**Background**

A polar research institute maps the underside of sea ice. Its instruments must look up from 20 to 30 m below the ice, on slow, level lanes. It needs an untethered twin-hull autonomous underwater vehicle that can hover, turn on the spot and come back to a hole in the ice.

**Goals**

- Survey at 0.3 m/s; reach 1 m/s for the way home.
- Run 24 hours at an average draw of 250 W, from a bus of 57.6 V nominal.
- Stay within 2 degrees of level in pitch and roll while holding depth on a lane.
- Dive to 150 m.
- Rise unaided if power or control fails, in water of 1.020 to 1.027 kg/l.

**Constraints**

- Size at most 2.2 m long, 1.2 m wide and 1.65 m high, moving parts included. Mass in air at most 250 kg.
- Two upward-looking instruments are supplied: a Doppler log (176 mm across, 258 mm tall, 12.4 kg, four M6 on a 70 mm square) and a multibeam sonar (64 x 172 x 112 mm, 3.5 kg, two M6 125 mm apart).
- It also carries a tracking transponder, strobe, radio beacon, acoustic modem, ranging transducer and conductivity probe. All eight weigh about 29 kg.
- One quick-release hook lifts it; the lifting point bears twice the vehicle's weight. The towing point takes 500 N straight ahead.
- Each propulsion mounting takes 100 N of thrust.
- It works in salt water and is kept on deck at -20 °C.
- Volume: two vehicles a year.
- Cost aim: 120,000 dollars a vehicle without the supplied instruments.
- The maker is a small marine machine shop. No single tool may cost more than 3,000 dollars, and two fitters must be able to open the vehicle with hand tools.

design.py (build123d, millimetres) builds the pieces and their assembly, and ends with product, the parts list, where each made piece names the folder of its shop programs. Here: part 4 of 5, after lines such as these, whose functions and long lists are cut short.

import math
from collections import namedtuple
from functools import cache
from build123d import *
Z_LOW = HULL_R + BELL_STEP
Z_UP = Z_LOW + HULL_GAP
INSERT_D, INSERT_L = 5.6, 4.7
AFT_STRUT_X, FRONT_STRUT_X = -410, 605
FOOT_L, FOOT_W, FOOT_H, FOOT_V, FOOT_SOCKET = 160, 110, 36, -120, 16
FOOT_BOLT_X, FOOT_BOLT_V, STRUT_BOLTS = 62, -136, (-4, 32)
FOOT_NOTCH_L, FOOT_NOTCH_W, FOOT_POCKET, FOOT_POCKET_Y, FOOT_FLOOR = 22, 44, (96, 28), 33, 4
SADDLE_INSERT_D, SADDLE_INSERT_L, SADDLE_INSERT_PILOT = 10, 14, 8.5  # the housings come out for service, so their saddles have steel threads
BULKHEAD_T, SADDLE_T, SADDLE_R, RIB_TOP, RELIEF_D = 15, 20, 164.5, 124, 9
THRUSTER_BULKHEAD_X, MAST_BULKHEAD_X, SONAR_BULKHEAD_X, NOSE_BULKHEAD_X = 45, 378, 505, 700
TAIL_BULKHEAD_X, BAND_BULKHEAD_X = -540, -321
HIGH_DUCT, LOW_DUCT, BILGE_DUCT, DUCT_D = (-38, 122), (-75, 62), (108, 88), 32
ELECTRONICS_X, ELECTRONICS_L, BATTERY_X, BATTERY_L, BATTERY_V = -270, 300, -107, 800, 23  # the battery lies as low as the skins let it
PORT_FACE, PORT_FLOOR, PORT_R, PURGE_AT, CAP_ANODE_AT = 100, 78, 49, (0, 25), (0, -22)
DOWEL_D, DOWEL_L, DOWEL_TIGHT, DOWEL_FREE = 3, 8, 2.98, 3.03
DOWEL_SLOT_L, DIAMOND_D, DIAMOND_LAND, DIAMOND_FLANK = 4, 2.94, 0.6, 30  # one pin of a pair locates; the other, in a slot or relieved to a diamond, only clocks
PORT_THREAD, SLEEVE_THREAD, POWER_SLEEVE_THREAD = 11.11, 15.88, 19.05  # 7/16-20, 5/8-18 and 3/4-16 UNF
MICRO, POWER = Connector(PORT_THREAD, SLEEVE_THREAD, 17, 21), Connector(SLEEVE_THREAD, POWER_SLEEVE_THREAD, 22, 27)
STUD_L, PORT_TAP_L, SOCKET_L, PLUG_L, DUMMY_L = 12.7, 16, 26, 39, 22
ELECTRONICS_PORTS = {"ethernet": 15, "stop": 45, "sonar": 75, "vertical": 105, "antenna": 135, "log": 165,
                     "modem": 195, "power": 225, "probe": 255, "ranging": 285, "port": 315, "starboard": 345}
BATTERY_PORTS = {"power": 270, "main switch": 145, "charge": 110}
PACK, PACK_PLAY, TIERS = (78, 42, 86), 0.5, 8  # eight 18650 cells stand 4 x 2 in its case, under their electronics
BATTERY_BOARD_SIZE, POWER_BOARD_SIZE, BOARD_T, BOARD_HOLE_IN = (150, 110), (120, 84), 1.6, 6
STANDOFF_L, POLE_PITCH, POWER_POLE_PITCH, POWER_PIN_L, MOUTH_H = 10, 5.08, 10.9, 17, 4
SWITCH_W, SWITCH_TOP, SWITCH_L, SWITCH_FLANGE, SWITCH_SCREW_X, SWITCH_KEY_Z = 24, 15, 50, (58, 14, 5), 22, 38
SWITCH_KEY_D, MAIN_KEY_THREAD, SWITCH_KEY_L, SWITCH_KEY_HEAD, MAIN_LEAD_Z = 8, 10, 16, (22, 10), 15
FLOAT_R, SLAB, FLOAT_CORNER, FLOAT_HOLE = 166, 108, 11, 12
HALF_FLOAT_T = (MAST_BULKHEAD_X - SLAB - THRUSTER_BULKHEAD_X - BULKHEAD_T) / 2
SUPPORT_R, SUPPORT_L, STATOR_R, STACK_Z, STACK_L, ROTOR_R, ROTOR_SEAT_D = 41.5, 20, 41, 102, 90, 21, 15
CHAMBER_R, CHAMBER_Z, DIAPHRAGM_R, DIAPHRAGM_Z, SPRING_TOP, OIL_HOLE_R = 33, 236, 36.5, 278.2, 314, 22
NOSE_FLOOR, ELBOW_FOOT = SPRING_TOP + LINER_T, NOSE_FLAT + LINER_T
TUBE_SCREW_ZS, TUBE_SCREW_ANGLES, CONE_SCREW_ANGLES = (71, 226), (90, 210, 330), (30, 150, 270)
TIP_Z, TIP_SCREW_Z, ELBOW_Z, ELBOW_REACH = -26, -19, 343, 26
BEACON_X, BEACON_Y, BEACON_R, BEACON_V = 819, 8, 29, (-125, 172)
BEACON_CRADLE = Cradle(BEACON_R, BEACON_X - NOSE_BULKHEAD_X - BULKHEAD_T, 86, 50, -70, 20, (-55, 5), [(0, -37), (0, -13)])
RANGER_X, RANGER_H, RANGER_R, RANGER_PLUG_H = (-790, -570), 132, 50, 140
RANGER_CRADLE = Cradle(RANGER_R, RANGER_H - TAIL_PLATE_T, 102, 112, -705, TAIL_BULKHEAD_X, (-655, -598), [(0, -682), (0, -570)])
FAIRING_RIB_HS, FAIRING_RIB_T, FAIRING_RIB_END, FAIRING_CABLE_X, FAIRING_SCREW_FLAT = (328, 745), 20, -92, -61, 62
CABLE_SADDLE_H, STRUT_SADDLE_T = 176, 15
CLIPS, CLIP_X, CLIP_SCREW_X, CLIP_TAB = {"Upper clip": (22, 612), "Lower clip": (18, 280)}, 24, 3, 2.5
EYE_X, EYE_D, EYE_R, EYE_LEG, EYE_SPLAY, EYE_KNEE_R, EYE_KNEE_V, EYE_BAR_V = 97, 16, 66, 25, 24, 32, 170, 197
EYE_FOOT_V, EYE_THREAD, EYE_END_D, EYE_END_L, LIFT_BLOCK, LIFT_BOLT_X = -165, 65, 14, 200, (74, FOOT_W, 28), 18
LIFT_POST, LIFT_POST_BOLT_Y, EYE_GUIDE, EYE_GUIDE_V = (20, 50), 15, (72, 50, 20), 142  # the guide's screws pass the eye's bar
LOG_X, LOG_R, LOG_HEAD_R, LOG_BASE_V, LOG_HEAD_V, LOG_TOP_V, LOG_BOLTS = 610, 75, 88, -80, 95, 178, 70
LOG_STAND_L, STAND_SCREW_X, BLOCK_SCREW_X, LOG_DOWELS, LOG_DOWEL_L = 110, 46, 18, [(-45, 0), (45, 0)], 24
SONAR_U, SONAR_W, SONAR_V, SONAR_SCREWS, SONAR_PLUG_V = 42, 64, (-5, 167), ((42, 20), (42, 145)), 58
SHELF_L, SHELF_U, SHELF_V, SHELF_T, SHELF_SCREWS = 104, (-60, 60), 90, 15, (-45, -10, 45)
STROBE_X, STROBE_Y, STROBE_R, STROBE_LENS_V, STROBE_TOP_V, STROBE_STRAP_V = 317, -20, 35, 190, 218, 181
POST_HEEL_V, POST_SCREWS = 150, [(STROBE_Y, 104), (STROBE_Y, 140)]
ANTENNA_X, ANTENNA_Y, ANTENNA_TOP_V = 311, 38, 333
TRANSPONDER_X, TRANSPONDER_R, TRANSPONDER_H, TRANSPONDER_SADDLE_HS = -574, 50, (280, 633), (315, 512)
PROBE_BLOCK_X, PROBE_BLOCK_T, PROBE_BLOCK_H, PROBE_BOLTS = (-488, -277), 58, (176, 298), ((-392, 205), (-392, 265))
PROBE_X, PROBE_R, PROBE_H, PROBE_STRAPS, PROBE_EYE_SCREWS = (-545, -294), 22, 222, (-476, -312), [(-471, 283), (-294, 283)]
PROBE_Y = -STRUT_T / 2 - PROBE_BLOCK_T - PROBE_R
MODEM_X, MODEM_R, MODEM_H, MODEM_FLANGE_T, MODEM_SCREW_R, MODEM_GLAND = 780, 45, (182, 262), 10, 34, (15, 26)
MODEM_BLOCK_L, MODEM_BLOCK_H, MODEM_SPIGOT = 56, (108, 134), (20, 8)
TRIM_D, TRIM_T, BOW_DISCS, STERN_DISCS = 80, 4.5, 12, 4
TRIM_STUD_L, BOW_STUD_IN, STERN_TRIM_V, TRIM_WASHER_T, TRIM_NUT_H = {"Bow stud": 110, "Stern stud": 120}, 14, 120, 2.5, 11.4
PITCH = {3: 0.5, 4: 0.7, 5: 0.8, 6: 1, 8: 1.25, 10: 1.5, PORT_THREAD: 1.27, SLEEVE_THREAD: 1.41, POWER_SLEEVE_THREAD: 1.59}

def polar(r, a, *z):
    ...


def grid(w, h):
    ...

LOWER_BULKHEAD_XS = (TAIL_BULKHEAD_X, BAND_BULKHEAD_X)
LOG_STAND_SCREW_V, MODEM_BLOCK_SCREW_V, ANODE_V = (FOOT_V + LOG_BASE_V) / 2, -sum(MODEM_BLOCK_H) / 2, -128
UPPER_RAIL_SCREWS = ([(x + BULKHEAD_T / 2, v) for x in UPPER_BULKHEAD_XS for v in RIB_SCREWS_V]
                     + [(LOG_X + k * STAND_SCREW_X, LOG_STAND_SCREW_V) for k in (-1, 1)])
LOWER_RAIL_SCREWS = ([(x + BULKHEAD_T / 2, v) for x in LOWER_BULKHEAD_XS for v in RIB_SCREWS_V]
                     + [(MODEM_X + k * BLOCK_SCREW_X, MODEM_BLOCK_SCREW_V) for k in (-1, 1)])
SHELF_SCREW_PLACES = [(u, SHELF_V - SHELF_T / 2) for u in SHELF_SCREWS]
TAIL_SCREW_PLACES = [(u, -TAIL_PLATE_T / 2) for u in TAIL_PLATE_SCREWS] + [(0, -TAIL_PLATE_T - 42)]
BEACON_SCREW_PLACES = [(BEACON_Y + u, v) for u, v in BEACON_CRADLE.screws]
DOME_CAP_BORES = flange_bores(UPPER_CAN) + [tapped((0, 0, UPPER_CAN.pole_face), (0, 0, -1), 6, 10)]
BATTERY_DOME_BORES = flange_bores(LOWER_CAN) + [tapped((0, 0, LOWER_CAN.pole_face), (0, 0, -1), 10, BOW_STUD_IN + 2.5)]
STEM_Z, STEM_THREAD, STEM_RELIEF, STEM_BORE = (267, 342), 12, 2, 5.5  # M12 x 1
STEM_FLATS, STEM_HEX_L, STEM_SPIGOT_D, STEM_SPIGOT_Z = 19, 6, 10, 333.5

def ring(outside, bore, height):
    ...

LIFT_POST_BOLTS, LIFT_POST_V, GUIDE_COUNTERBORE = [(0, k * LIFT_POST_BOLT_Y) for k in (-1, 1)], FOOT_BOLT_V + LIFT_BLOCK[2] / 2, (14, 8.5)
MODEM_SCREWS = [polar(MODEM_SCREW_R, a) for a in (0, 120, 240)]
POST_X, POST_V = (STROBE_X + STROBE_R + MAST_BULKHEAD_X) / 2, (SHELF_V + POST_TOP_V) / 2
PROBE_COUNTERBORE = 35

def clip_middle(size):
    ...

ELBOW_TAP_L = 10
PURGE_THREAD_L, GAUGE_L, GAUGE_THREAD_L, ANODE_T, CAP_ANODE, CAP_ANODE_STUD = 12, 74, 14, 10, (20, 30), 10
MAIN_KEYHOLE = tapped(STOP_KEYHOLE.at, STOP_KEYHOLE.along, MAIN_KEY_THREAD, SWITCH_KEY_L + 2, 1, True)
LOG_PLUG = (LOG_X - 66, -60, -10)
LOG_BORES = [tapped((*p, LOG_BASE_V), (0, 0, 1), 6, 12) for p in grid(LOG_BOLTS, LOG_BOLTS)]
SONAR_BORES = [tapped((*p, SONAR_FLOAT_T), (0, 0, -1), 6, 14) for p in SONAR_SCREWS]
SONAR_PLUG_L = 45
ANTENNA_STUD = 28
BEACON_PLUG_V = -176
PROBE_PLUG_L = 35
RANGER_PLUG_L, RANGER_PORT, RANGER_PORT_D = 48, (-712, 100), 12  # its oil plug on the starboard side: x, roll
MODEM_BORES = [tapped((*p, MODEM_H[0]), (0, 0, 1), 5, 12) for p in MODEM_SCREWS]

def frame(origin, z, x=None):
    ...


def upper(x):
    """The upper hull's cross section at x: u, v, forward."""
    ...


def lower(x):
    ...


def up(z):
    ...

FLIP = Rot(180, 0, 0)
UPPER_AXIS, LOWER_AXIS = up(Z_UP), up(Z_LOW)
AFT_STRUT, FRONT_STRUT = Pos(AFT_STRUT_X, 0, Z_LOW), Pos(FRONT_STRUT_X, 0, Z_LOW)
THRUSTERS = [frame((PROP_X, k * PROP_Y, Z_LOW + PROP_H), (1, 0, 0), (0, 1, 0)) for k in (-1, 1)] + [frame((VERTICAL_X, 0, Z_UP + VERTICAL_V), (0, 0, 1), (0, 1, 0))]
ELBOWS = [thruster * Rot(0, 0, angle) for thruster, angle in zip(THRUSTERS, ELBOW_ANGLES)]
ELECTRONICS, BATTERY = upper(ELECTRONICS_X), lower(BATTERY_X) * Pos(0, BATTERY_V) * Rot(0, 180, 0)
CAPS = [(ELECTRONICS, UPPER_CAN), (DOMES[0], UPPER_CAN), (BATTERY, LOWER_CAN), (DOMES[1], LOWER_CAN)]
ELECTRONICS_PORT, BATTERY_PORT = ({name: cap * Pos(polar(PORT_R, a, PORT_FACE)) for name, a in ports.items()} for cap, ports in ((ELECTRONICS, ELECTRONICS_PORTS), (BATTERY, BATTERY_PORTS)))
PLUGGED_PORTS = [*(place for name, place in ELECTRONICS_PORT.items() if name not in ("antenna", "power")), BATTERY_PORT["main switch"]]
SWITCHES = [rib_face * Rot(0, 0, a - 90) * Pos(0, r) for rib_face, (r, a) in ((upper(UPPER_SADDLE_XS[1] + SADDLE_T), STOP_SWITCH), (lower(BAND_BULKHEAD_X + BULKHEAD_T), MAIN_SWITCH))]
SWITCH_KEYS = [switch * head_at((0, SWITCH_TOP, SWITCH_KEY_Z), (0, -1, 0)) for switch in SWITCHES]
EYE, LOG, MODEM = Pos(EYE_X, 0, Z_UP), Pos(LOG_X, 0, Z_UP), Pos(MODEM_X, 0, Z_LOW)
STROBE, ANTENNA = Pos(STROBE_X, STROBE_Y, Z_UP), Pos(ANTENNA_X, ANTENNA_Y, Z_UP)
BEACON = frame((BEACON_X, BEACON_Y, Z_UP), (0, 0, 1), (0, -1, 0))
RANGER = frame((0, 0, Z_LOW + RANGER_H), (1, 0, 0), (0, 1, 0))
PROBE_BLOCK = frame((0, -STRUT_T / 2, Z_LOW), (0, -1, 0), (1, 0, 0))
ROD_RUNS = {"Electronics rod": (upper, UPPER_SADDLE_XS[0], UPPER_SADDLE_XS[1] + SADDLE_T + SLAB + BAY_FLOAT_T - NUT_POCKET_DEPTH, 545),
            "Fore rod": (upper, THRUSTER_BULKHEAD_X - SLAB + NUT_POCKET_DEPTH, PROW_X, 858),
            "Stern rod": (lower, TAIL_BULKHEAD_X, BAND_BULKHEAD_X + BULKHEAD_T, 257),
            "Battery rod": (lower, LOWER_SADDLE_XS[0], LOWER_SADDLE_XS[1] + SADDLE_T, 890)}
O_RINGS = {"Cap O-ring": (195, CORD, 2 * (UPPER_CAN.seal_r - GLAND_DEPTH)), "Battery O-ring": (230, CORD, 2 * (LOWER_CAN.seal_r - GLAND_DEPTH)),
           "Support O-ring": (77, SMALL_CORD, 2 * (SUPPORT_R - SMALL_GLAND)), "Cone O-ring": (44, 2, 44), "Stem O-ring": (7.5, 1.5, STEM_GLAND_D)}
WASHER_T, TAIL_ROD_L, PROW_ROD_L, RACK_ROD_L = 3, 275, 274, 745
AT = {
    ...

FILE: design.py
    "Lift post": [EYE], "Lift post bolt": [EYE * Pos(*p, LIFT_POST_V - LIFT_BLOCK[2]) * FLIP for p in LIFT_POST_BOLTS],
    "Eye guide": [EYE * up(EYE_GUIDE_V + EYE_GUIDE[2] / 2)], "Guide screw": [EYE * Pos(*p, EYE_GUIDE_V + EYE_GUIDE[2] - GUIDE_COUNTERBORE[1]) for p in LIFT_POST_BOLTS],
    "Eye nut": [EYE * Pos(k * EYE_LEG, 0, FOOT_BOLT_V + way * LIFT_BLOCK[2] / 2) * turn for way, turn in ((1, Rot(0, 0, 30)), (-1, FLIP)) for k in (-1, 1)],
    "Doppler log": [LOG], "Log stand": [LOG * up(LOG_STAND_SCREW_V)], "Log screw": [LOG * Pos(*p, FOOT_V + 11) * FLIP for p in grid(LOG_BOLTS, LOG_BOLTS)],
    "Log dowel": [LOG * Pos(*p, LOG_BASE_V - LOG_DOWEL_L / 2) for p in LOG_DOWELS],
    "Sonar": [upper(MAST_BULKHEAD_X + BULKHEAD_T)], "Sonar screw": [upper(SONAR_BULKHEAD_X + BULKHEAD_T - 8) * Pos(*p) for p in SONAR_SCREWS],
    "Mast shelf": [UPPER_AXIS * up(SHELF_V - SHELF_T)], "Shelf screw": [upper(MAST_BULKHEAD_X + BULKHEAD_T - 5) * Pos(*p) for p in SHELF_SCREW_PLACES],
    "Strobe": [STROBE], "Strobe lens": [STROBE], "Strobe post": [frame((POST_X, STROBE_Y, Z_UP + POST_V), (0, 1, 0), (0, 0, 1))], "Strobe strap": [STROBE * up(STROBE_STRAP_V)],
    "Heel screw": [upper(MAST_BULKHEAD_X + BULKHEAD_T - 8) * Pos(*p) for p in POST_SCREWS],
    "Antenna": [ANTENNA], "Antenna nut": [ANTENNA * up(SHELF_V - SHELF_T) * FLIP],
    "Beacon": [BEACON], "Beacon cradle": [BEACON], "Beacon clamp": [BEACON * up(z) for z in BEACON_CRADLE.straps],
    "Beacon screw": [upper(NOSE_BULKHEAD_X) * Pos(*p) * FLIP for p in BEACON_SCREW_PLACES],
    "Transponder": [Pos(TRANSPONDER_X, 0, Z_LOW)], "Transponder saddle": [AFT_STRUT * up(h) for h in TRANSPONDER_SADDLE_HS],
    "Transponder clamp": [AFT_STRUT * up(TRANSPONDER_SADDLE_HS[0] + STRUT_SADDLE_T / 2)], "Rope": [AFT_STRUT * up(TRANSPONDER_SADDLE_HS[1] + STRUT_SADDLE_T / 2)],
    "Probe block": [PROBE_BLOCK], "Probe bolt": [PROBE_BLOCK * Pos(*p, PROBE_BLOCK_T - PROBE_COUNTERBORE) for p in PROBE_BOLTS],
    "Block screw": [PROBE_BLOCK * Pos(*p, PROBE_BLOCK_T) for p in PROBE_EYE_SCREWS],
    "Probe": [Pos(0, PROBE_Y, Z_LOW + PROBE_H)], "Probe strap": [frame((x, 0, Z_LOW), (1, 0, 0), (0, 1, 0)) for x in PROBE_STRAPS],
    "Tail plate": [LOWER_AXIS], "Plate screw": [lower(TAIL_BULKHEAD_X + BULKHEAD_T - 5) * Pos(*p) for p in TAIL_SCREW_PLACES],
    "Ranger cradle": [RANGER], "Ranging transducer": [RANGER], "Ranger clamp": [RANGER * up(z) for z in RANGER_CRADLE.straps],
    "Ranger screw": [LOWER_AXIS * Pos(z, u) * FLIP for u, z in RANGER_CRADLE.screws],
    "Modem block": [MODEM * up(-MODEM_BLOCK_SCREW_V)], "Modem post": [MODEM], "Modem transducer": [MODEM],
    "Post bolt": [MODEM * up(MODEM_BLOCK_H[0]) * FLIP], "Modem screw": [MODEM * Pos(*p, MODEM_H[0] - MODEM_FLANGE_T) * FLIP for p in MODEM_SCREWS],
}

# Machine screws that bear on plastic stand on washers: the washer's name, its bore, outside and thickness
PLAIN_WASHERS = {"Cradle bolt": ("Cradle washer", 5.3, 10, 1), "Log screw": ("Log washer", 6.4, 12, 1.6), "Sonar screw": ("Sonar washer", 6.4, 12, 1.6),
                 "Heel screw": ("Heel washer", 6.4, 12, 1.6), "Probe bolt": ("Probe washer", 8.4, 16, 1.6), "Post bolt": ("Post washer", 8.4, 16, 1.6)}
# Serrated washers bite through the anodising, so that the anodes' current reaches the whole frame
BONDS = {"Anode screw": ("Anode washer", 6.4, 10, 0.7), **{f"{name} bolt": (f"{name} washer", 10.5, 16, 1) for name in ("Foot", "Strut", "Lift", "Lift post")}}
WASHERS = PLAIN_WASHERS | BONDS
AT |= {washer: AT[screw] for screw, (washer, *_) in WASHERS.items()} | {screw: [p * up(size[-1]) for p in AT[screw]] for screw, size in WASHERS.items()}


def washer_for(screw):
    _, bore, outside, thickness = WASHERS[screw]
    return ring(outside, bore, thickness)


def copies(name, part):
    return [place * part for place in AT[name]]


# ---------------------------------------------------------------- parts list

YELLOW, WHITE, STAINLESS = "#d9c31e plastic", "#d8dde4 plastic", "stainless steel 316"
ALUMINIUM, DUPLEX = "aluminium 6061-T6", "stainless steel 2205"


def made(material, finish, *names, **more):
    return {name: {"folder": name.lower().replace(" ", "_"), "material": material, "finish": finish, **more} for name in names}


def standard(size, *names, finish="stainless steel", material=STAINLESS):
    return {name: {"bought": size, "material": material, "finish": finish} for name in names}


def unit(name, what, finish, grams, material=None, **more):
    return {name: {"bought": what, "finish": finish, "grams": grams, **({"material": material} if material else {}), **more}}


def thread(male, d, pitch, start, end):
    return {"male": male, "d": d, "pitch": pitch, "from": list(start), "to": list(end)}


def threads_of(bores):
    return [thread(False, b.thread, b.pitch, b.at, Vector(b.at) + Vector(b.along) * b.thread_depth) for b in bores if b.thread]


def on_axis(male, d, pitch, start, end, x=0):
    return thread(male, d, pitch, (x, 0, start), (x, 0, end))


def hose_clamp(name, size, grams, finish="stainless steel", material=STAINLESS):
    return unit(name, f"worm-drive hose clamp {size}", finish, grams, material, flexible=True)


def bulkhead_connector(name, what, size, grams):
    """Its body is of the housings' own metal."""
    threads = [on_axis(True, size.stud, PITCH[size.stud], 0, -STUD_L), on_axis(True, size.sleeve, PITCH[size.sleeve], 8, SOCKET_L)]
    return unit(name, f"{what}, hard anodised aluminium body with O-ring", "black anodised", grams, ALUMINIUM, threads=threads)


def cable_plug(name, what, size, grams):
    return unit(name, what, "black rubber", grams, threads=[on_axis(False, size.sleeve, PITCH[size.sleeve], 10, SOCKET_L)])


def parts_list():
    key_switch = "potted underwater reed switch 200 V 0.5 A with a magnet key that pulls out with 20 N"
    main_switch = "potted underwater reed switch 200 V 0.5 A with a knurled magnet key that screws in by M10 x 1 against a friction ring"
    return {
        **made("ASA", YELLOW, "Upper skin starboard", "Upper skin port", "Lower skin starboard", "Lower skin port", "Tail starboard", "Tail port"),
        **made("ASA", "#e0a018 plastic", "Strut fairing"),
        **made(ALUMINIUM, "aluminium", "Aft strut", "Front strut", "Strut foot", "Upper rail", "Lower rail", "Lift block", "Lift post", "Eye guide", "Thruster arm", "Arm root",
               "Thruster tube", "Rear support", "Front support", "Thruster nose", "Tip cone", "Chassis pilot"),
        **made(ALUMINIUM, "black anodised", "Output cone", "Strobe post"),
        **made("aluminium 5052-H32", "aluminium", "Chassis", "Chassis plate", "Rack plate", "Board plate"),
        **made("HDPE", WHITE, "Saddle", "Battery saddle", "Thruster bulkhead", "Mast bulkhead", "Sonar bulkhead", "Nose bulkhead", "Tail bulkhead", "Band bulkhead", "Fairing rib",
               "Aft cradle", "Vertical cradle", "Beacon cradle", "Ranger cradle", "Transponder saddle", "Cable saddle", "Log stand", "Modem block", "Mast shelf", "Tail plate"),
        **made("HDPE", "black plastic", "Probe block"),
        **made("acetal (POM)", WHITE, "Plunger", "Modem post"),
        # Closed-cell foam of 0.15 g/cm3, good for 150 m, five times the working depth under ice
        **made("foam", "#8a5a22 plastic", *[name for name in AT if name.endswith(" float")]),
        # The housings are hard anodised, but for their threads and the faces of their flanges, which bond tube and dome to the anode on the cap
        **made(ALUMINIUM, "aluminium", "Electronics tube", "Battery tube", "Electronics cap", "Battery cap"),
        **made(ALUMINIUM, "aluminium", "Dome cap", threads=threads_of(DOME_CAP_BORES)), **made(ALUMINIUM, "aluminium", "Battery dome", threads=threads_of(BATTERY_DOME_BORES)),
        **made("phenolic laminate", "#7a4a24 plastic", "Rack disc"),
        **made("FR4", "green plastic", "Battery board", "Power board"),
        # The loop is bent from cold-drawn rod, the eye from soft duplex rod, which its weld can't weaken; both yield at 450 MPa
        **made(STAINLESS, "stainless steel", "Shaft", "Tow loop"), **made(DUPLEX, "stainless steel", "Eye bar"),
        **made(DUPLEX, "stainless steel", "Lifting eye", threads=[on_axis(True, EYE_END_D, 2, EYE_FOOT_V, EYE_FOOT_V + EYE_THREAD, k * EYE_LEG) for k in (-1, 1)]),
        **made("phosphor bronze", "bronze", "Lead stem", threads=[on_axis(True, STEM_THREAD, 1, STEM_Z[0], DIAPHRAGM_Z - STEM_RELIEF),
                                                                  on_axis(True, STEM_THREAD, 1, STEM_SPIGOT_Z, SPRING_TOP + STEM_RELIEF)]),
        **made("rubber NBR", "black rubber", "Diaphragm", "Rack pad"),
        **made("stainless steel 304", "stainless steel", "Compensator spring"),

        # Screws in metal and the eye's nuts go in with thread locker
        **standard("ISO4762 M10x50", "Lift post bolt"), **standard("ISO4762 M8x30", "Guide screw"),
        **standard("ISO4762 M10x25", "Strut bolt", "Foot bolt", "Lift bolt"), **standard("ISO4762 M8x55", "Root bolt"), **standard("ISO4762 M8x45", "Probe bolt"),
        **standard("ISO4762 M8x40", "Post bolt"), **standard("ISO4762 M6x40", "Log screw"), **standard("ISO4762 M6x20", "Sonar screw", "Heel screw", "Saddle screw"),
        **standard("ISO4762 M6x16", "Anode screw"),
        **standard("ISO4762 M5x30", "Cradle bolt"), **standard("ISO4762 M5x20", "Cap screw", "Modem screw"), **standard("ISO4762 M5x16", "Tip screw"),
        **standard("ISO4762 M4x20", "Cone screw"), **standard("ISO4762 M4x12", "Gyro screw"), **standard("ISO4762 M4x10", "Rack screw"), **standard("ISO4762 M4x8", "Chassis screw"),
        **standard("ISO4762 M3x70", "Stack screw"), **standard("ISO4762 M3x12", "Nose screw"), **standard("ISO4762 M3x6", "Board screw", "Drive screw", "Module screw"),
        **standard("ISO7380 M4x8", "Tube screw", "Zinc screw"), **standard("ISO7380 M4x8", "Tail screw", finish="blackened steel"),
        **standard("ISO4762 M4x5", "Key screw"), **standard("ISO7380 M5x10", "Clip screw"), **standard("ISO4026 M6x12", "Rib set screw"),
        **standard("TAPPING 4.8x38", "Beacon screw", "Ranger screw"), **standard("TAPPING 4.8x32", "Shelf screw", "Plate screw"), **standard("TAPPING 4.8x25", "Rib screw"),
        **standard("TAPPING 4.8x19", "Cradle screw", "Block screw"), **standard("TAPPING 4.8x16", "Skin screw"),
        **standard("TAPPING 3.5x16", "Switch screw"), **standard("TAPPING 3.5x13", "Fairing screw", "Camera screw", finish="blackened steel"),
        **standard("ISO7040 M5", "Cradle nut", "Rack nut"), **standard("ISO7040 M6", "Rod nut"), **standard("ISO7040 M8", "Root nut"),
        **standard("ISO4032 M14", "Eye nut"), **standard("ISO7040 M10", "Antenna nut", "Trim nut"), **standard("ISO4035 M12x1", "Stem nut"), **standard("ISO7089 M12", "Stem washer"),
        **standard("CLINCH M4", "Gyro nut"), **standard("ISO2338 4x22", "Drive pin"), **standard("DIN6799 10", "Shaft clip"), **standard("STANDOFF M3x10", "Standoff"),
        **standard(f"ISO2338 {DOWEL_D}x{DOWEL_L}", "Rack dowel", "Gyro dowel"), **standard(f"ISO2338 6x{LOG_DOWEL_L}", "Log dowel"),
        **{name: standard(f"ROD M6x{run[-1]}", name)[name] for name, run in ROD_RUNS.items()},
        **standard(f"ROD M6x{TAIL_ROD_L}", "Tail rod"), **standard(f"ROD M6x{PROW_ROD_L}", "Prow rod"),
        **standard(f"ROD M5x{RACK_ROD_L}", "Rack rod"), **{name: standard(f"ROD M10x{length}", name)[name] for name, length in TRIM_STUD_L.items()},
        **{washer: standard(f"ISO7089 M{int(bore)}", washer)[washer] for washer, bore, *_ in PLAIN_WASHERS.values()},
        **{washer: unit(washer, f"serrated safety washer {bore} x {outside} x {t}", "stainless steel", round((outside ** 2 - bore ** 2) * t / 160, 1), STAINLESS)[washer]
           for washer, bore, outside, t in BONDS.values()},
        **standard("BEARING 6001", "Thrust bearing outer", "Thrust bearing inner"), **standard("BEARING 6000", "Front bearing outer", "Front bearing inner"),
        **standard("BEARING 6801", "Sea bearing outer", "Sea bearing inner"),
        **{name: standard(f"ORING {bore}x{cord}", name, finish="black rubber", material="rubber NBR")[name] for name, (bore, cord, _) in O_RINGS.items()},
        **unit("Broad washer", "plate washer 6.4 x 24 x 3", "stainless steel", 10, STAINLESS), **unit("Trim washer", "plate washer 10.5 x 30 x 2.5", "stainless steel", 12, STAINLESS),
        **unit("Hub shim", "shim washer DIN 988 10 x 16 x 1", "stainless steel", 1, STAINLESS), **unit("Lock washer", "wedge lock washer 5.4 x 9 x 2", "stainless steel", 0.6, STAINLESS),
        **unit("Diamond pin", f"diamond locating pin {DOWEL_D} x {DOWEL_L}, shank ground to m6, head {DIAMOND_D} with lands of {DIAMOND_LAND}", "stainless steel", 0.4, STAINLESS),
        **unit("Loop pin", "slotted spring pin ISO 8752 4 x 24", "stainless steel", 2, STAINLESS),
        **unit("Bleed plug", "taper screw plug DIN 906 M8 x 1, coated with sealant", "stainless steel", 2, STAINLESS, threads=[on_axis(True, 8, 1, 0, -8)]),
        **unit("Fill valve", "flush oil nipple M8 x 1 taper with soft-seated ball check, coated with sealant", "stainless steel", 3, STAINLESS, threads=[on_axis(True, 8, 1, 0, -10)]),
        **unit("Stem bush", "insulating shoulder bush for M12 in a hole of 14, 5 long", WHITE, 0.6, "acetal (POM)"), **unit("Spring liner", "insulating washer 32 x 40.6 x 1", WHITE, 0.7, "acetal (POM)"),
        **unit("Tail insert", "knurled flanged insert M4 for plastics", "stainless steel", 1, STAINLESS, threads=[on_axis(False, 4, 0.7, 0, -INSERT_L)]),
        **unit("Saddle insert", "self-tapping threaded insert M6, 10 x 14", "stainless steel", 5, STAINLESS,
               threads=[on_axis(True, SADDLE_INSERT_D, -1.5, 0, -SADDLE_INSERT_L), on_axis(False, 6, 1, 0, -SADDLE_INSERT_L)]),
        **{name: unit(name, f"rubber-lined P-clip DIN 3016 {size}", "black rubber", 12, STAINLESS)[name] for name, (size, _) in CLIPS.items()},
        **hose_clamp("Hull band", "340 in a black sleeve", 85), **hose_clamp("Hull sleeve", "340 in a black sleeve", 10, "black plastic", "PVC"),
        **hose_clamp("Nose band", "330 in a black sleeve", 82), **hose_clamp("Nose sleeve", "330 in a black sleeve", 10, "black plastic", "PVC"),
        **hose_clamp("Thruster clamp", "100 in a black sleeve", 35, "black plastic"), **hose_clamp("Beacon clamp", "120", 40), **hose_clamp("Ranger clamp", "170", 54),
        **hose_clamp("Transponder clamp", "200", 60), **hose_clamp("Saddle clamp", "130", 42), **hose_clamp("Probe strap", "130 in a black sleeve", 40, "black plastic"),
        **unit("Strobe strap", "cable tie 8 x 300", "black plastic", 4, "PA6", flexible=True), **unit("Seam tie", "cable tie 2.5 x 100", "black plastic", 0.3, "PA6", flexible=True),
        **unit("Rope", "lashing cord 7, laid from polypropylene twine", "#e0c820 plastic", 20, "cord", flexible=True),
        **unit("Trim weight", "plastic-coated lead trim disc 80 x 4.5 with a bore of 10.5", "dark grey paint", 250),
        # Every anode lies on a masked, bare seat. Bare threads and serrated washers bond rails, feet, struts and lift block; bare spigots and threads bond each thruster
        **unit("Anode", "zinc disc anode 40 x 10, M6", "zinc", 85, "zinc", threads=[on_axis(False, 6, 1, 0, ANODE_T)]),
        **unit("Thruster anode", "zinc saddle anode 24 x 8 for a tube of 88", "zinc", 24, "zinc"),
        **unit("Cap anode", "zinc pencil anode 20 x 30 on an M6 stud", "zinc", 68, "zinc", threads=[on_axis(True, 6, 1, 0, -CAP_ANODE_STUD)]),

        # Each thruster is filled with 290 ml of insulating oil, which is not drawn
        **unit("Stator", "frameless brushless motor 48 V 150 W with Hall sensors", "copper", 2300),
        **unit("Rotor", "frameless brushless motor 48 V 150 W with Hall sensors", "blackened steel", 800),
        **unit("Seal seat", "mechanical face seal 12", "white plastic", 6), **unit("Seal head", "mechanical face seal 12", "stainless steel", 22),
        **unit("Propeller", "three-blade carbon propeller 500 x 330, right-handed", "black plastic", 160),
        **unit("Port propeller", "three-blade carbon propeller 500 x 330, left-handed", "black plastic", 160),
        **unit("Elbow", "right-angle bulkhead connector M12 x 1 with a seal bore of 10", "brass", 50, "brass CW617N", threads=[on_axis(False, STEM_THREAD, 1, ELBOW_FOOT, ELBOW_FOOT + ELBOW_TAP_L)]),
        **bulkhead_connector("Socket", "wet-mate bulkhead connector 7/16-20 UNF, to 8 pins, 300 V 20 A", MICRO, 25),
        **cable_plug("Plug", "wet-mate cable plug with locking sleeve, to 8 pins, 300 V 20 A", MICRO, 25),
        **cable_plug("Dummy plug", "wet-mate dummy plug with locking sleeve, on a lanyard that parts at 50 N", MICRO, 18),
        **bulkhead_connector("Power socket", "wet-mate bulkhead connector 5/8-18 UNF, 2 pins of 300 V 50 A and 4 for signals", POWER, 50),
        **cable_plug("Power plug", "wet-mate cable plug with locking sleeve, 2 pins of 300 V 50 A and 4 for signals", POWER, 45),
        **bulkhead_connector("Coax socket", "underwater 50 ohm coaxial bulkhead connector 7/16-20 UNF", MICRO, 25),
        **cable_plug("Coax plug", "underwater 50 ohm coaxial plug with locking sleeve", MICRO, 25),
        **unit("Magnet switch", key_switch, "black plastic", 40), **unit("Magnet key", key_switch, "red plastic", 12),
        **unit("Main switch", main_switch, "black plastic", 40, threads=threads_of([MAIN_KEYHOLE])),
        **unit("Main key", main_switch, "black plastic", 14, threads=[on_axis(True, MAIN_KEY_THREAD, 1, 0, -SWITCH_KEY_L)]),
        **unit("Purge plug", "purge and relief valve M8 of anodised aluminium with O-ring, opens at 0.7 bar", "aluminium", 5, ALUMINIUM, threads=[on_axis(True, 8, 1.25, 0, -PURGE_THREAD_L)]),
        **unit("Depth gauge", "quartz pressure gauge 20 bar, M10 x 1 with O-ring, 12 V", "stainless steel", 230, threads=[on_axis(True, 10, 1, 0, GAUGE_THREAD_L)]),
        **unit("Battery pack", "smart lithium-ion pack 14.4 V 98 Wh with protection, thermistor, balancer, gauge and isolated data bus, for up to four in series; takes no charge under 0 C",
               "#2050a0 plastic", 430),
        **unit("Battery monitor", "battery monitor for eight buses of smart packs and a leak probe, isolated RS-485, 12 V 1 W", "green plastic", 45),
        **unit("Leak probe", "self-adhesive leak probe with its lead", "green plastic", 1),
        **unit("Radio", "radio modem 900 MHz with coaxial socket and serial port, 12 V 3 W", "aluminium", 50),
        **unit("Brake resistor", "aluminium-clad braking resistor 4.7 ohm with leads, for pulses of 1 kJ", "aluminium", 60),
        **unit("Converter card", "PC/104 DC converter, 36 to 75 V in, 5, 12 and 24 V out, 120 W", "green plastic", 180),
        **unit("Computer card", "PC/104 computer with two Ethernet ports, leak input and watchdog relay, 5 V 6 W", "green plastic", 120),
        **unit("Modem card", "PC/104 acoustic modem 10 kHz, 24 V 40 W", "green plastic", 150),
        **unit("Serial card", "PC/104 eight-port serial card with 12 V on its ports, 5 V 1 W", "green plastic", 90),
        **unit("Gyro", "north-seeking fibre-optic gyro, 24 V 12 W", "#3058a0 paint", 2500),
        **unit("Motor drive", "brushless motor drive with RS-485, 6 W of loss, for 80 V and 10 A", "black plastic", 120),
        **unit("Doppler log", "Doppler velocity log 1200 kHz, 6000 m, 24 V 8 W", "#1c8078 paint", 12400, threads=threads_of(LOG_BORES)),
        **unit("Sonar", "multibeam sonar 260 kHz, 6000 m, 24 V 5 W", "#9aa0a8 paint", 3500, threads=threads_of(SONAR_BORES)),
        **unit("Strobe", "self-powered xenon recovery flasher, 6000 m", "aluminium", 1100), **unit("Strobe lens", "self-powered xenon recovery flasher, 6000 m", "clear", 200, "glass"),
        **unit("Antenna", "potted radio antenna 900 MHz, M10 stud, moulded to its lead", "black rubber", 180, threads=[on_axis(True, 10, 1.5, SHELF_V, SHELF_V - ANTENNA_STUD)]),
        **unit("Beacon", "self-powered radio recovery beacon, 6000 m", "black paint", 1600),
        **unit("Camera", "self-powered action camera in a diving case, on a pivot mount", "#b8bec8 plastic", 170),
        **unit("Camera mount", "self-powered action camera in a diving case, on a pivot mount", "black plastic", 35),
        **unit("Transponder", "self-powered acoustic tracking transponder, 6000 m", "black paint", 5000),
        **unit("Probe", "conductivity and temperature probe, 7000 m, 12 V 3 W", "titanium", 1400),
        **unit("Ranging transducer", "acoustic ranging transducer 12 kHz, 6000 m", "black rubber", 2600),
        **unit("Modem transducer", "acoustic modem transducer 10 kHz, 6000 m", "black rubber", 1000, threads=threads_of(MODEM_BORES)),
    }


def the(name, *numbers):
    """The names of these copies of a piece, or of all."""
    return [f"{name}-{k}" for k in numbers or range(1, len(AT[name]) + 1)]


def of_unit(name, k, units=3):
    """The numbers of the copies that go with the k-th of several like units."""
    each = len(AT[name]) // units
    return range((k - 1) * each + 1, k * each + 1)


def point(place, *at):
    return [round(v, 2) for v in (place * Pos(*at)).position]


def way(place, *along):
    return [round(v, 4) for v in (place * Pos(*along)).position - place.position]


ROTORS = ("starboard propeller", "port propeller", "vertical propeller")
PROPELLERS = ("Propeller-1", "Port propeller-1", "Propeller-2")
TURNING = ("Shaft", "Rotor", "Seal head", "Tip cone", "Tip screw", "Lock washer", "Hub shim", "Drive pin", "Shaft clip",
           "Thrust bearing inner", "Front bearing inner", "Sea bearing inner")


def joins():
    pairs = [("Tail starboard-1", "Tail port-1", "glue"), ("Eye bar-1", "Lifting eye-1", "weld"), ("Rope-1", "Transponder-1", "tie"), ("Rope-1", "Aft strut-1", "tie"),
             ("Nose band-1", "Lower skin starboard-1", "clamp"), ("Nose band-1", "Lower skin port-1", "clamp"),
             ("Strobe strap-1", "Strobe-1", "tie"), ("Strobe strap-1", "Strobe post-1", "tie"), ("Rope-1", "Transponder saddle-2", "tie"),
             ("Transponder clamp-1", "Transponder-1", "clamp"), ("Transponder clamp-1", "Aft strut-1", "clamp"), ("Transponder clamp-1", "Transponder saddle-1", "clamp"),
             ("Saddle clamp-1", "Cable saddle-1", "clamp"), ("Saddle clamp-1", "Front strut-1", "clamp")]
    pairs += [(band, f"{hull} skin {side}-1", "clamp") for band, hull in zip(the("Hull band"), ("Upper", "Upper", "Lower")) for side in ("starboard", "port")]
    pairs += [(band, held, "clamp") for name, both in (("Beacon clamp", ("Beacon-1", "Beacon cradle-1")), ("Ranger clamp", ("Ranging transducer-1", "Ranger cradle-1")),
                                                       ("Probe strap", ("Probe-1", "Probe block-1"))) for band in the(name) for held in both]
    pairs += [(arm, root, "weld") for arm, root in zip(the("Thruster arm"), the("Arm root"))]
    pairs += [(pin, "Front strut-1", "press") for pin in the("Loop pin")]
    pairs += [(pin, host, "press") for name, hosts in (("Rack dowel", ["Electronics cap-1"] * 2 + ["Battery cap-1"] * 2), ("Gyro dowel", ["Chassis-1"]),
                                                     ("Diamond pin", ["Chassis-1"]), ("Log dowel", ["Doppler log-1"] * 2))
              for pin, host in zip(the(name), hosts)]
    pairs += [("Leak probe-1", "Chassis plate-1", "glue"), ("Leak probe-2", f"Rack disc-{TIERS}", "glue"), *(("Seam tie-1", f"Upper skin {side}-1", "tie") for side in ("starboard", "port"))]
    pairs += [(insert, "Tail starboard-1" if k < 3 else "Tail port-1", "press") for k, insert in enumerate(the("Tail insert"))]  # melted in
    pairs += [(post, "Chassis-1" if k < 4 else "Board plate-1", "press") for k, post in enumerate(the("Standoff"))] + [(n, "Chassis-1", "press") for n in the("Gyro nut")]  # self-clinching
    for k, cradle_name in enumerate(("Aft cradle-1", "Aft cradle-2", "Vertical cradle-1"), 1):
        pairs += [(f"{name}-{n}", f"Shaft-{k}", "press") for name in ("Seal head", "Thrust bearing inner", "Front bearing inner") for n in of_unit(name, k)]
        # The seal's head and seat grip by their rubber bellows and cup
        pairs += [(f"Seal seat-{k}", f"Output cone-{k}", "press"), (f"Stator-{k}", f"Thruster tube-{k}", "glue"), (f"Rotor-{k}", f"Shaft-{k}", "glue")]
        for n, body in zip(of_unit("Thruster clamp", k), ("Thruster tube", "Front support")):
            pairs += [(f"Thruster clamp-{n}", f"{body}-{k}", "clamp"), (f"Thruster clamp-{n}", cradle_name, "clamp")]
    return [list(p) for p in pairs]


# ---------------------------------------------------------------- order of assembly

AHEAD, ASTERN, PORT, STARBOARD, ABOVE, BELOW = (1, 0, 0), (-1, 0, 0), (0, 1, 0), (0, -1, 0), (0, 0, 1), (0, 0, -1)


def put(names, source=None, travel=0):
    return [{"put": [names] if isinstance(names, str) else names, **({"from": list(source), "travel": travel} if source else {})}]


def lead_in(names, *moves):
    return [{"put": [names] if isinstance(names, str) else names, "path": [list(m) for m in moves]}]


def tie_on(names, how="wound"):
    return [{"put": [name], "in_place": how} for name in names]


def fit(name, numbers=(), travel=60, source=(0, 0, 1)):
    """Each copy comes in along its own axis, after its washer."""
    steps = {}
    for k in numbers or range(1, len(AT[name]) + 1):
        steps.setdefault(tuple(way(AT[name][k - 1], *source)), []).append(f"{name}-{k}")
    washers = fit(WASHERS[name][0], numbers, travel) if name in WASHERS else []
    return washers + [step for along, names in steps.items() for step in put(names, along, travel)]


def each(name, numbers, source, travel):
    return [step for copy in the(name, *numbers) for step in put(copy, source, travel)]


def group(name, steps, source, travel):
    return [{"group": name, "steps": steps}] + put("@" + name, source, travel)


def thruster_steps(k):
    fore, aft = way(THRUSTERS[k - 1], 0, 0, 1), way(THRUSTERS[k - 1], 0, 0, -1)
    first, second = 2 * k - 1, 2 * k

    def bearing(name, n, source):
        return put([f"{name} outer-{n}", f"{name} inner-{n}"], source, 70)

    tube_screws = of_unit("Tube screw", k)
    return (put(f"Rear support-{k}") + put(f"Support O-ring-{first}", fore, 20) + bearing("Thrust bearing", second, aft) + bearing("Thrust bearing", first, aft)
            + group(f"rotor {k}", put(f"Shaft-{k}") + put(f"Rotor-{k}", fore, 130) + bearing("Front bearing", k, fore), fore, 110) + fit("Shaft clip", [k], source=(-1, 0, 0))
            + group(f"stator {k}", put(f"Thruster tube-{k}") + put(f"Stator-{k}", aft, 150), fore, 170) + fit("Tube screw", tube_screws[:3])
            + group(f"oil chamber {k}", put(f"Front support-{k}") + put(f"Support O-ring-{second}", aft, 20), fore, 40) + fit("Tube screw", tube_screws[3:])
            + put(f"Seal head-{k}", aft, 80)
            + group(f"cone {k}", put(f"Output cone-{k}") + bearing("Sea bearing", k, fore) + put(f"Seal seat-{k}", fore, 60) + put(f"Cone O-ring-{k}", fore, 20), aft, 90)
            + fit("Cone screw", of_unit("Cone screw", k), 100)
            + group(f"compensator {k}", put(f"Thruster nose-{k}") + fit("Stem bush", (first, second)) + put(f"Lead stem-{k}", aft, 80) + put(f"Stem O-ring-{k}", fore, 20) + put(f"Elbow-{k}", fore, 30)
                    + [step for name in ("Spring liner", "Compensator spring", "Plunger", "Diaphragm", "Stem washer", "Stem nut") for step in put(f"{name}-{k}", aft, 60)], fore, 40)
            + fit("Nose screw", of_unit("Nose screw", k), 90) + [step for name in ("Fill valve", "Bleed plug", "Thruster anode", "Zinc screw", "Key screw") for step in fit(name, [k])])

def housing_steps(name, k, length, dome, rings, connectors, contents):
    """The rack hangs on the connector cap; then come the tube and the dome."""
    place = CAPS[2 * k - 2][0]
    out, inside = way(place, 0, 0, 1), way(place, 0, 0, -1)
    return (put(f"{name} cap-1") + fit("Power socket", [k]) + connectors + fit("Power plug", [k]) + fit("Purge plug", [k]) + fit("Cap anode", [k]) + each(rings, (1, 2), inside, 30)
            + put(the("Rack dowel", *of_unit("Rack dowel", k, 2)), inside, 20) + contents + put(f"{name} tube-1", inside, length + 70)
            + group(f"{name} dome with its seals", put(f"{dome}-1") + each(rings, (3, 4), out, 30), inside, 80) + fit("Cap screw", of_unit("Cap screw", k, 2), 200))


def saddle_steps(copy, k, source, travel):
    return group(f"saddle {k}", put(copy) + fit("Saddle insert", of_unit("Saddle insert", k, 4)), source, travel)


def switch_steps(name, k):
    return put([f"{name} switch-1", f"{name} key-1"], AHEAD, 160) + fit("Switch screw", of_unit("Switch screw", k, 2), 160)


def rod_nuts(*ends, travel=60):
    return fit("Broad washer", ends, travel) + fit("Rod nut", ends, travel)


def rod_steps(name, k, source, travel):
    return put(the(name), source, travel) + rod_nuts(*range(4 * k - 3, 4 * k + 1), travel=100)


def rib_screws(hull, *stations):
    """The screws through the rails of a hull at these x."""
    spots, start = (UPPER_RAIL_SCREWS, 0) if hull is upper else (LOWER_RAIL_SCREWS, 2 * len(UPPER_RAIL_SCREWS))
    return fit("Rib screw", [start + 2 * i + k for i, (x, _) in enumerate(spots) if any(abs(x - s) < 20 for s in stations) for k in (1, 2)], 150)


def order():
    last = len(PLUGGED_PORTS)
    chassis = (put("Chassis-1") + fit("Gyro nut") + fit("Gyro dowel") + fit("Diamond pin") + fit("Standoff", range(1, 5), source=(0, 0, -1)) + fit("Power board") + fit("Board screw", range(1, 5))
               + fit("Motor drive") + fit("Drive screw") + fit("Radio") + fit("Brake resistor") + fit("Module screw")
               + [step for name in ("Converter", "Computer", "Modem", "Serial") for step in fit(f"{name} card", travel=100)] + fit("Stack screw", travel=100)
               + fit("Gyro", travel=100) + fit("Gyro screw", travel=100) + put("Chassis plate-1", AHEAD, 20) + fit("Leak probe", [1], 280) + put("Chassis pilot-1", ASTERN, 20) + fit("Chassis screw"))
    connectors = fit("Socket", range(1, last)) + fit("Coax socket") + fit("Plug", range(1, last)) + fit("Coax plug")
    contents = put("Depth gauge-1", ASTERN, 130) + group("chassis", chassis, ASTERN, 40) + fit("Rack screw", range(1, 5), 280)
    electronics = (housing_steps("Electronics", 1, ELECTRONICS_L, "Dome cap", "Cap O-ring", connectors, contents)
                   + each("Ring float", (2, 1), ASTERN, 500) + put("Lap float-1", ASTERN, 300) + saddle_steps("Saddle-1", 1, ASTERN, 150) + saddle_steps("Saddle-2", 2, AHEAD, 200)
                   + switch_steps("Magnet", 1) + [step for name in ("Cheek float", "Bay float") for k, side in ((1, PORT), (2, STARBOARD)) for step in put(f"{name}-{k}", side, 150)]
                   + rod_steps("Electronics rod", 1, ASTERN, 600))
    reach = RACK_ROD_L + 15
    rack = group("rack", put("Rack plate-1") + put(the("Rack rod"), ASTERN, reach) + fit("Rack nut", range(1, 5)), AHEAD, 60) + fit("Rack screw", range(5, 9), reach)
    for tier in range(1, TIERS + 1):
        rack += put(f"Rack pad-{tier}", AHEAD, reach) + each("Battery pack", of_unit("Battery pack", tier, TIERS), AHEAD, reach) + put(f"Rack disc-{tier}", AHEAD, reach)
    rack += (group("board plate", put("Board plate-1") + fit("Standoff", range(5, 13), source=(0, 0, -1)), AHEAD, 40) + fit("Rack nut", range(5, 9)) + fit("Leak probe", [2])
             + fit("Battery board") + fit("Battery monitor") + fit("Board screw", range(5, 13)))
    connectors = fit("Socket", (last, last + 1)) + fit("Plug", [last]) + fit("Dummy plug")
    battery = (housing_steps("Battery", 2, BATTERY_L, "Battery dome", "Battery O-ring", connectors, rack) + saddle_steps("Battery saddle-1", 3, ASTERN, 200)
               + saddle_steps("Battery saddle-2", 4, AHEAD, 200) + rod_steps("Battery rod", 4, AHEAD, 950) + put("Bow stud-1", AHEAD, 40))
    camera = put("Cable saddle-1") + put(["Camera-1", "Camera mount-1"], ABOVE, 40) + fit("Camera screw")
    front_strut = (put("Front strut-1") + each("Fairing rib", (1, 2), ABOVE, 500) + fit("Rib set screw") + put("Strut fairing-1", ABOVE, 560) + fit("Fairing screw")
                   + put("Tow loop-1", AHEAD, 90) + fit("Loop pin") + group("camera", camera, ASTERN, 80) + tie_on(the("Saddle clamp"))
                   + fit("Strut foot", (3, 4), source=(0, 0, -1)) + fit("Strut bolt", range(5, 9)))
    frame_steps = (put("Aft strut-1") + fit("Strut foot", (1, 2), source=(0, 0, -1)) + fit("Strut bolt", range(1, 5))
                   + put(["Upper rail-1", "Lower rail-1"], STARBOARD, 30) + fit("Foot bolt", (1, 3, 10, 12)) + group("front strut", front_strut, PORT, 150)
                   + put(["Upper rail-2", "Lower rail-2"], PORT, 30) + fit("Foot bolt", [k for k in range(1, 17) if k not in (1, 3, 10, 12)])
                   + lead_in(the("Anode", 1), (0, 10, 0), (0, 0, 150)) + lead_in(the("Anode", 2), (0, -10, 0), (0, 0, 150))
                   + lead_in(the("Anode", 3), (0, -10, 0), (0, 0, -150)) + lead_in(the("Anode", 4), (0, 10, 0), (0, 0, -150)) + fit("Anode screw"))
    vertical = (put("Thruster bulkhead-1") + put("Vertical cradle-1", ASTERN, 40) + fit("Cradle screw") + group("vertical thruster", thruster_steps(3), ASTERN, 100)
                + tie_on(the("Thruster clamp", 5, 6), "threaded"))
    post = put("Lift block-1") + put("Lift post-1", ABOVE, 30) + fit("Lift post bolt")
    eye = (put("Lifting eye-1") + put("Eye bar-1", PORT, 30) + put("Eye guide-1", BELOW, 340) + put(the("Eye nut", 1, 2), BELOW, 80) + group("lift post", post, BELOW, 330)
           + put(the("Eye nut", 3, 4), BELOW, 40) + fit("Guide screw"))
    mast = (put("Mast bulkhead-1") + put("Mast shelf-1", ASTERN, 30) + fit("Shelf screw") + put("Strobe post-1", ABOVE, 100) + fit("Heel screw")
            + put("Antenna-1", ABOVE, 130) + put("Antenna nut-1", BELOW, 280) + put(["Strobe-1", "Strobe lens-1"], ABOVE, 260) + tie_on(the("Strobe strap"), "tied")
            + put("Sonar float-1", AHEAD, 30) + put("Sonar-1", AHEAD, 170) + put("Sonar bulkhead-1", AHEAD, 30) + fit("Sonar screw"))
    log = put("Doppler log-1") + put(the("Log dowel"), BELOW, 30) + put("Log stand-1", BELOW, 30) + fit("Log screw")
    beacon = (put("Nose bulkhead-1") + put("Beacon cradle-1", AHEAD, 30) + fit("Beacon screw") + put("Nose float-1", AHEAD, 120) + put("Beacon-1", AHEAD, 60)
              + tie_on(the("Beacon clamp"), "threaded") + put(the("Prow rod"), ASTERN, 300) + rod_nuts(18, 19))
    upper_hull = (group("vertical drive", vertical, ABOVE, 480) + rib_screws(upper, THRUSTER_BULKHEAD_X) + group("lifting eye", eye, ABOVE, 350) + fit("Lift bolt", travel=150)
                  + group("mast", mast, ABOVE, 530) + rib_screws(upper, MAST_BULKHEAD_X, SONAR_BULKHEAD_X)
                  + group("beacon", beacon, ABOVE, 530) + rib_screws(upper, NOSE_BULKHEAD_X) + group("log", log, ABOVE, 480) + rib_screws(upper, LOG_X - STAND_SCREW_X, LOG_X + STAND_SCREW_X)
                  + lead_in("Mast float-1", (-SLAB - 10, 0, 0), (0, 0, 530)) + each("Log float", (1, 3), PORT, 150) + each("Log float", (2, 4), STARBOARD, 150)
                  + put("Window float-1", ABOVE, 530) + each("Half float", (1, 2), ABOVE, 530) + put("Thruster float-1", ABOVE, 350)
                  + rod_steps("Fore rod", 2, AHEAD, 950) + put("Prow float-1", AHEAD, 200) + rod_nuts(20, 21)
                  + group("electronics", electronics, ABOVE, 350) + fit("Saddle screw", of_unit("Saddle screw", 1, 2), 150)
                  + put("Tail float-1", ASTERN, 130) + put("Tail rod-1", ASTERN, 300) + rod_nuts(17))
    stern = (put("Tail bulkhead-1") + put("Stern stud-1", AHEAD, 150) + fit("Trim washer", (1, 2), 130) + fit("Trim nut", (1, 2), 130) + fit("Trim washer", [5], 130)
             + group("ranger", put("Tail plate-1") + put("Ranger cradle-1", ABOVE, 30) + fit("Ranger screw"), ASTERN, 30) + fit("Plate screw")
             + put("Ranging transducer-1", ABOVE, 100) + tie_on(the("Ranger clamp"), "threaded") + put(the("Stern rod"), AHEAD, 60) + rod_nuts(9, 10) + rod_nuts(22, 23, travel=250)
             + put(the("Rod nut", 24, 25), AHEAD, 60) + put(the("Broad washer", 24, 25), AHEAD, 60) + put("Band bulkhead-1", AHEAD, 60) + rod_nuts(11, 12) + switch_steps("Main", 2))
    modem = (put("Modem post-1") + put("Modem transducer-1", ABOVE, 30) + fit("Modem screw", travel=80) + put("Modem block-1", BELOW, 30) + fit("Post bolt"))
    lower_hull = (group("battery", battery, BELOW, 350) + fit("Saddle screw", of_unit("Saddle screw", 2, 2), 150) + group("stern", stern, BELOW, 380) + rib_screws(lower, *LOWER_BULKHEAD_XS)
                  + group("modem", modem, AHEAD, 150) + rib_screws(lower, MODEM_X))
    outfit = put("Probe block-1", STARBOARD, 200) + fit("Probe bolt", travel=220) + fit("Block screw", travel=150) + put("Probe-1", STARBOARD, 150) + tie_on(the("Probe strap"))
    for k, side in ((1, STARBOARD), (2, PORT)):
        outfit += group(f"arm {k}", put(f"Arm root-{k}") + put(f"Thruster arm-{k}", side, 30), side, 200)
    outfit += fit("Root bolt", travel=450) + fit("Root nut", travel=450)
    outfit += put(the("Transponder saddle"), ASTERN, 550) + put("Transponder-1", ASTERN, 500) + tie_on(the("Transponder clamp")) + tie_on(the("Rope"), "tied")
    for k in (1, 2):
        outfit += (put(f"Aft cradle-{k}", ABOVE, 100) + fit("Cradle bolt", of_unit("Cradle bolt", k, 2)) + fit("Cradle nut", of_unit("Cradle nut", k, 2))
                   + group(ROTORS[k - 1], thruster_steps(k), ABOVE, 100) + tie_on(the("Thruster clamp", 2 * k - 1, 2 * k), "threaded"))
    outfit += put(["Upper clip-1", "Lower clip-1"], PORT, 60) + fit("Clip screw")
    skins = (put(["Upper skin starboard-1", "Lower skin starboard-1"], STARBOARD, 450) + put(["Upper skin port-1", "Lower skin port-1"], PORT, 450) + fit("Skin screw")
             + [{"put": list(both), "in_place": "wound"} for name in ("Hull", "Nose") for both in zip(the(f"{name} band"), the(f"{name} sleeve"))] + tie_on(the("Seam tie"), "tied")
             + group("tail", put("Tail starboard-1") + put("Tail port-1", PORT, 30) + fit("Tail insert", source=(0, 0, -1)), ASTERN, 450) + fit("Tail screw"))
    propellers = ([step for name in ("Hub shim", "Drive pin", "Propeller", "Port propeller", "Tip cone") for step in fit(name, source=(0, 0, -1))]
                  + fit("Lock washer") + fit("Tip screw"))
    # The vehicle is trimmed last, with its skins on
    bow = [*(("Trim weight", k) for k in range(1, BOW_DISCS + 1)), ("Trim washer", 3), ("Trim nut", 3)]
    trim = [step for name, k in bow for step in lead_in(f"{name}-{k}", (AT["Bow stud"][0].position.X + 1 - AT[name][k - 1].position.X, 0, 0), (0, 0, 300))]
    trim += each("Trim weight", range(BOW_DISCS + 1, BOW_DISCS + STERN_DISCS + 1), ASTERN, 130) + fit("Trim washer", [4]) + fit("Trim nut", [4])
    return frame_steps + upper_hull + lower_hull + outfit + skins + propellers + trim


# ---------------------------------------------------------------- cables

def cable(d, *corners, finish="black rubber", radius=0):
    """Straight runs between the corners, with a bend at each."""
    legs = [(b - a).normalized() for a, b in zip(corners, corners[1:])]
    lengths = [(b - a).length for a, b in zip(corners, corners[1:])]
    halves = [0, *(math.tan(math.radians(a.get_angle(b)) / 2) for a, b in zip(legs, legs[1:])), 0]
    through = [(corners[0], legs[0])]
    for k in range(1, len(legs)):
        r = min(radius or 6 * d, *(0.98 * lengths[i] / (halves[i] + halves[i + 1]) for i in (k - 1, k)))
        start, end = corners[k] - legs[k - 1] * r * halves[k], corners[k] + legs[k] * r * halves[k]
        middle = corners[k] + (legs[k] - legs[k - 1]).normalized() * r * (math.hypot(1, halves[k]) - 1)
        through += [(start, legs[k - 1]), (middle, (legs[k - 1] + legs[k]).normalized()), (end, legs[k])]
    through.append((corners[-1], legs[-1]))
    return {"d": d, "finish": finish, "through": [["frame", [round(v, 2) for v in at], [round(v, 4) for v in along]] for at, along in through]}


def twin(d, across, *corners):
    """A red and a black wire side by side."""
    return [cable(d, *(c + Vector(across) * (k * POLE_PITCH / 2) for c in corners), finish=colour) for k, colour in ((1, "red plastic"), (-1, "black plastic"))]


def spot(place, *at):
    return (place * Pos(*at)).position


def high(x, y, v):
    return Vector(x, y, Z_UP + v)


def low(x, y, h):
    return Vector(x, y, Z_LOW + h)


def from_plug(name, lead, cap=ELECTRONICS, ports=ELECTRONICS_PORTS):
    return [spot(cap, *polar(PORT_R, ports[name], PORT_FACE + SOCKET_L + PLUG_L + out)) for out in (0, lead)]


def from_stud(name, lead, cap=ELECTRONICS, ports=ELECTRONICS_PORTS, aside=(0, 0)):
    return [spot(cap * Pos(*aside), *polar(PORT_R, ports[name], z)) for z in (PORT_FACE - STUD_L, PORT_FLOOR - lead)]


def to_elbow(k, lead):
    return [spot(ELBOWS[k], ELBOW_REACH + out, 0, ELBOW_Z) for out in (lead, 0)]


INLINE_D, INLINE_L = 20, 70
MODEM_JOINT = frame((FRONT_STRUT_X, 37, Z_LOW - FOOT_V + FOOT_H + INLINE_D / 2 + 0.5), ASTERN)
DECK_JOINT = frame((-147, 30, Z_UP + 116), ASTERN)  # it is lifted out of the top opening, and closed by its own dummy plug for a dive
CHANNEL_V, NOTCH_X = -140, AFT_STRUT_X + FOOT_L / 2 - FOOT_NOTCH_L / 2


def through_clip(name, d, angle, above, below):
    """A cable lies against the clip's lining at this angle."""
    size, h = CLIPS[name]
    at = Vector(*clip_middle(size), h) + polar((size - d) / 2, angle, 0)
    return [spot(AFT_STRUT, at.X, at.Y, at.Z + rise) for rise in (above, -below)]


def down_aft_strut(name, d, lead, lane, angle, x, y):
    """Back under the housing, through the foot, and into the clip on the strut's port side."""
    start = from_plug(name, lead)
    return [*start, high(start[1].X, lane, CHANNEL_V), high(NOTCH_X, lane, CHANNEL_V), high(NOTCH_X, lane, lane / 2 - 186), low(x, y, 708),
            *through_clip("Upper clip", d, angle, 26, 22)]


def through_high_duct(name, lead, du, dv):
    start, (u, v) = from_plug(name, lead), HIGH_DUCT
    return [*start, high(start[1].X, u + du, v + dv), high(THRUSTER_BULKHEAD_X + BULKHEAD_T + HALF_FLOAT_T + 16, u + du, v + dv)]


def sea_cables():
    (u, v), bilge = LOW_DUCT, (-BILGE_DUCT[0], -BILGE_DUCT[1])
    fairing_x, gland = FRONT_STRUT_X + FAIRING_CABLE_X, (MODEM_X + MODEM_GLAND[0], MODEM_GLAND[1])
    joint = [spot(MODEM_JOINT, 0, 0, k * (INLINE_L / 2 + out)) for k, lead in ((1, 22), (-1, 14)) for out in (0, lead)]
    stop = [spot(SWITCHES[0], 0, 2, SWITCH_L + out) for out in (24, 0)]
    stop_key = [spot(SWITCH_KEYS[0], 0, 0, SWITCH_KEY_HEAD[1] + out) for out in (0, 10)]
    main_plug, main_switch = from_plug("main switch", 0, BATTERY, BATTERY_PORTS)[0], spot(SWITCHES[1], 0, -SWITCH_FLANGE[1] / 2, MAIN_LEAD_Z)
    dummy = [spot(BATTERY_PORT["charge"], *at) for at in ((0, 0, SOCKET_L + DUMMY_L), (0, 0, SOCKET_L + DUMMY_L + 17), (-30, 10, 9), (-SLEEVE_THREAD / 2, 0, 9))]
    return [
        cable(10, *down_aft_strut("power", 10, 32, -16.5, -60, -352, 22), low(-376, 28, 545), low(-376, 28, 342), *through_clip("Lower clip", 10, -70, 22, 22), low(-368, 25, 232),
              low(NOTCH_X, 6, 200), low(NOTCH_X, 0, PORT_R - BATTERY_V), from_plug("power", 0, BATTERY, BATTERY_PORTS)[0]),
        cable(8, *down_aft_strut("starboard", 8, 26, 17.5, 205, -388, 46), low(-440, 44, 540), low(-474, 52, 470), low(-474, 52, 400), low(-506, 26, 372), low(-502, -60, 400), low(-520, -150, 420),
              low(-510, -185, 462), *to_elbow(0, 42)),
        cable(8, *down_aft_strut("port", 8, 26, 8.5, 124, -362, 50), low(-405, 46, 535), low(-405, 46, 446), low(-435, 120, 446), *to_elbow(1, 56)),
        cable(8, *from_plug("vertical", 17), *to_elbow(2, 17)),
        cable(6, *down_aft_strut("ranging", 6, 20, 0.5, 62, -352, 44), low(-384, 44, 545), low(-384, 44, 342), *through_clip("Lower clip", 6, 130, 22, 22), low(-400, 30, 222), low(-479, 14, 190),
              low(-479, 0, RANGER_PLUG_H), low(RANGER_X[1] + RANGER_PLUG_L, 0, RANGER_PLUG_H)),
        cable(6, *down_aft_strut("probe", 6, 20, -7, 12, -349, 34), low(-381, 37, 545), low(-381, 37, 342), *through_clip("Lower clip", 6, 55, 22, 22), low(-368, 35, 232), low(NOTCH_X, 16, 195),
              low(NOTCH_X, 16, 95), low(-385, 16, 50), low(-470, *bilge), low(-580, *bilge), low(-615, -145, -10), low(-652, -135, 100), low(-650, PROBE_Y, PROBE_H),
              low(PROBE_X[0] - PROBE_PLUG_L, PROBE_Y, PROBE_H), radius=60),
        cable(8, *through_high_duct("sonar", 26, 6, -6), high(288, -24, SONAR_PLUG_V), high(328, SONAR_U, SONAR_PLUG_V), high(MAST_BULKHEAD_X + BULKHEAD_T - SONAR_PLUG_L, SONAR_U, SONAR_PLUG_V)),
        cable(5, *through_high_duct("antenna", 17, 6, 6), high(286, -34, 45), high(ANTENNA_X, ANTENNA_Y, 45), high(ANTENNA_X, ANTENNA_Y, SHELF_V - ANTENNA_STUD)),
        cable(8, *through_high_duct("log", 26, -6, -6), high(252, u - 4, v - 5), high(LOG_PLUG[0], u - 4, v - 5), high(*LOG_PLUG[:2], 8), high(*LOG_PLUG)),
        cable(6, *through_high_duct("modem", 38, -6, 6), high(252, u + 6, v + 4), high(529, u + 6, v + 4), high(529, 0, -100), high(fairing_x - 6, 0, -150), high(fairing_x, 0, -178),
              low(fairing_x, 0, 236), low(fairing_x - 20, 42, 205), *joint[1::-1]),
        cable(6, *joint[2:], low(681, 13, 160), low(715, 18, 141), low(*gland, 141), low(*gland, MODEM_H[0] - MODEM_FLANGE_T)),
        *(cable(INLINE_D, spot(place, 0, 0, -INLINE_L / 2), spot(place, 0, 0, INLINE_L / 2)) for place in (MODEM_JOINT, DECK_JOINT)),
        cable(6, *from_plug("ethernet", 32), *(spot(DECK_JOINT, 0, 0, -INLINE_L / 2 - out) for out in (39, 0))),
        cable(5, *from_plug("stop", 17), high(-88, 4, 92), *stop),
        cable(5, main_plug, Vector(main_switch.X, main_plug.Y, main_plug.Z), main_switch),
        cable(3, *stop_key, high(-160, -38, 150), high(-112, -38, 148), high(-112, -14, 146), stop_key[1] + (8, 0, 0), stop_key[0]),
        cable(3, *dummy[:2], low(-212, -126, -105), low(-212, -168, -172), low(-178, -168, -172), low(-184, -134, -116), low(-217, -104, -94), *dummy[2:]),
        cable(3.5, high(BEACON_X, BEACON_Y, BEACON_PLUG_V), high(BEACON_X, BEACON_Y, -202), high(BEACON_X + 22, BEACON_Y, -202), high(BEACON_X + 22, BEACON_Y, BEACON_V[0] + 5)),
        *(cable(5, *(spot(thruster, *polar(r, CONE_SCREW_ANGLES[0], z)) for r, z in ((0, STEM_Z[1] + 1), (0, 259), (OIL_HOLE_R, 241), (OIL_HOLE_R, STACK_Z + STACK_L + 10))), finish="red plastic")
          for thruster in THRUSTERS)]


def mouth(at):
    """A board's keyed socket opens toward the nearest edge."""
    x, y, *_ = at
    return Vector(math.copysign(1, x), 0) if abs(x) > 45 else Vector(0, math.copysign(1, y))


def into_socket(board, at, lead, end=0):
    return [spot(board, *(Vector(at) + (0, 0, BOARD_T + MOUTH_H) + mouth(at) * back)) for back in (lead, end)]


def to_terminal(d, board, at, lead, *corners):
    """A pair of wires along the corners and into a socket, the red one on its plus."""
    return twin(d, way(board, mouth(at).Y, -mouth(at).X, 0), *corners, *into_socket(board, at, lead))
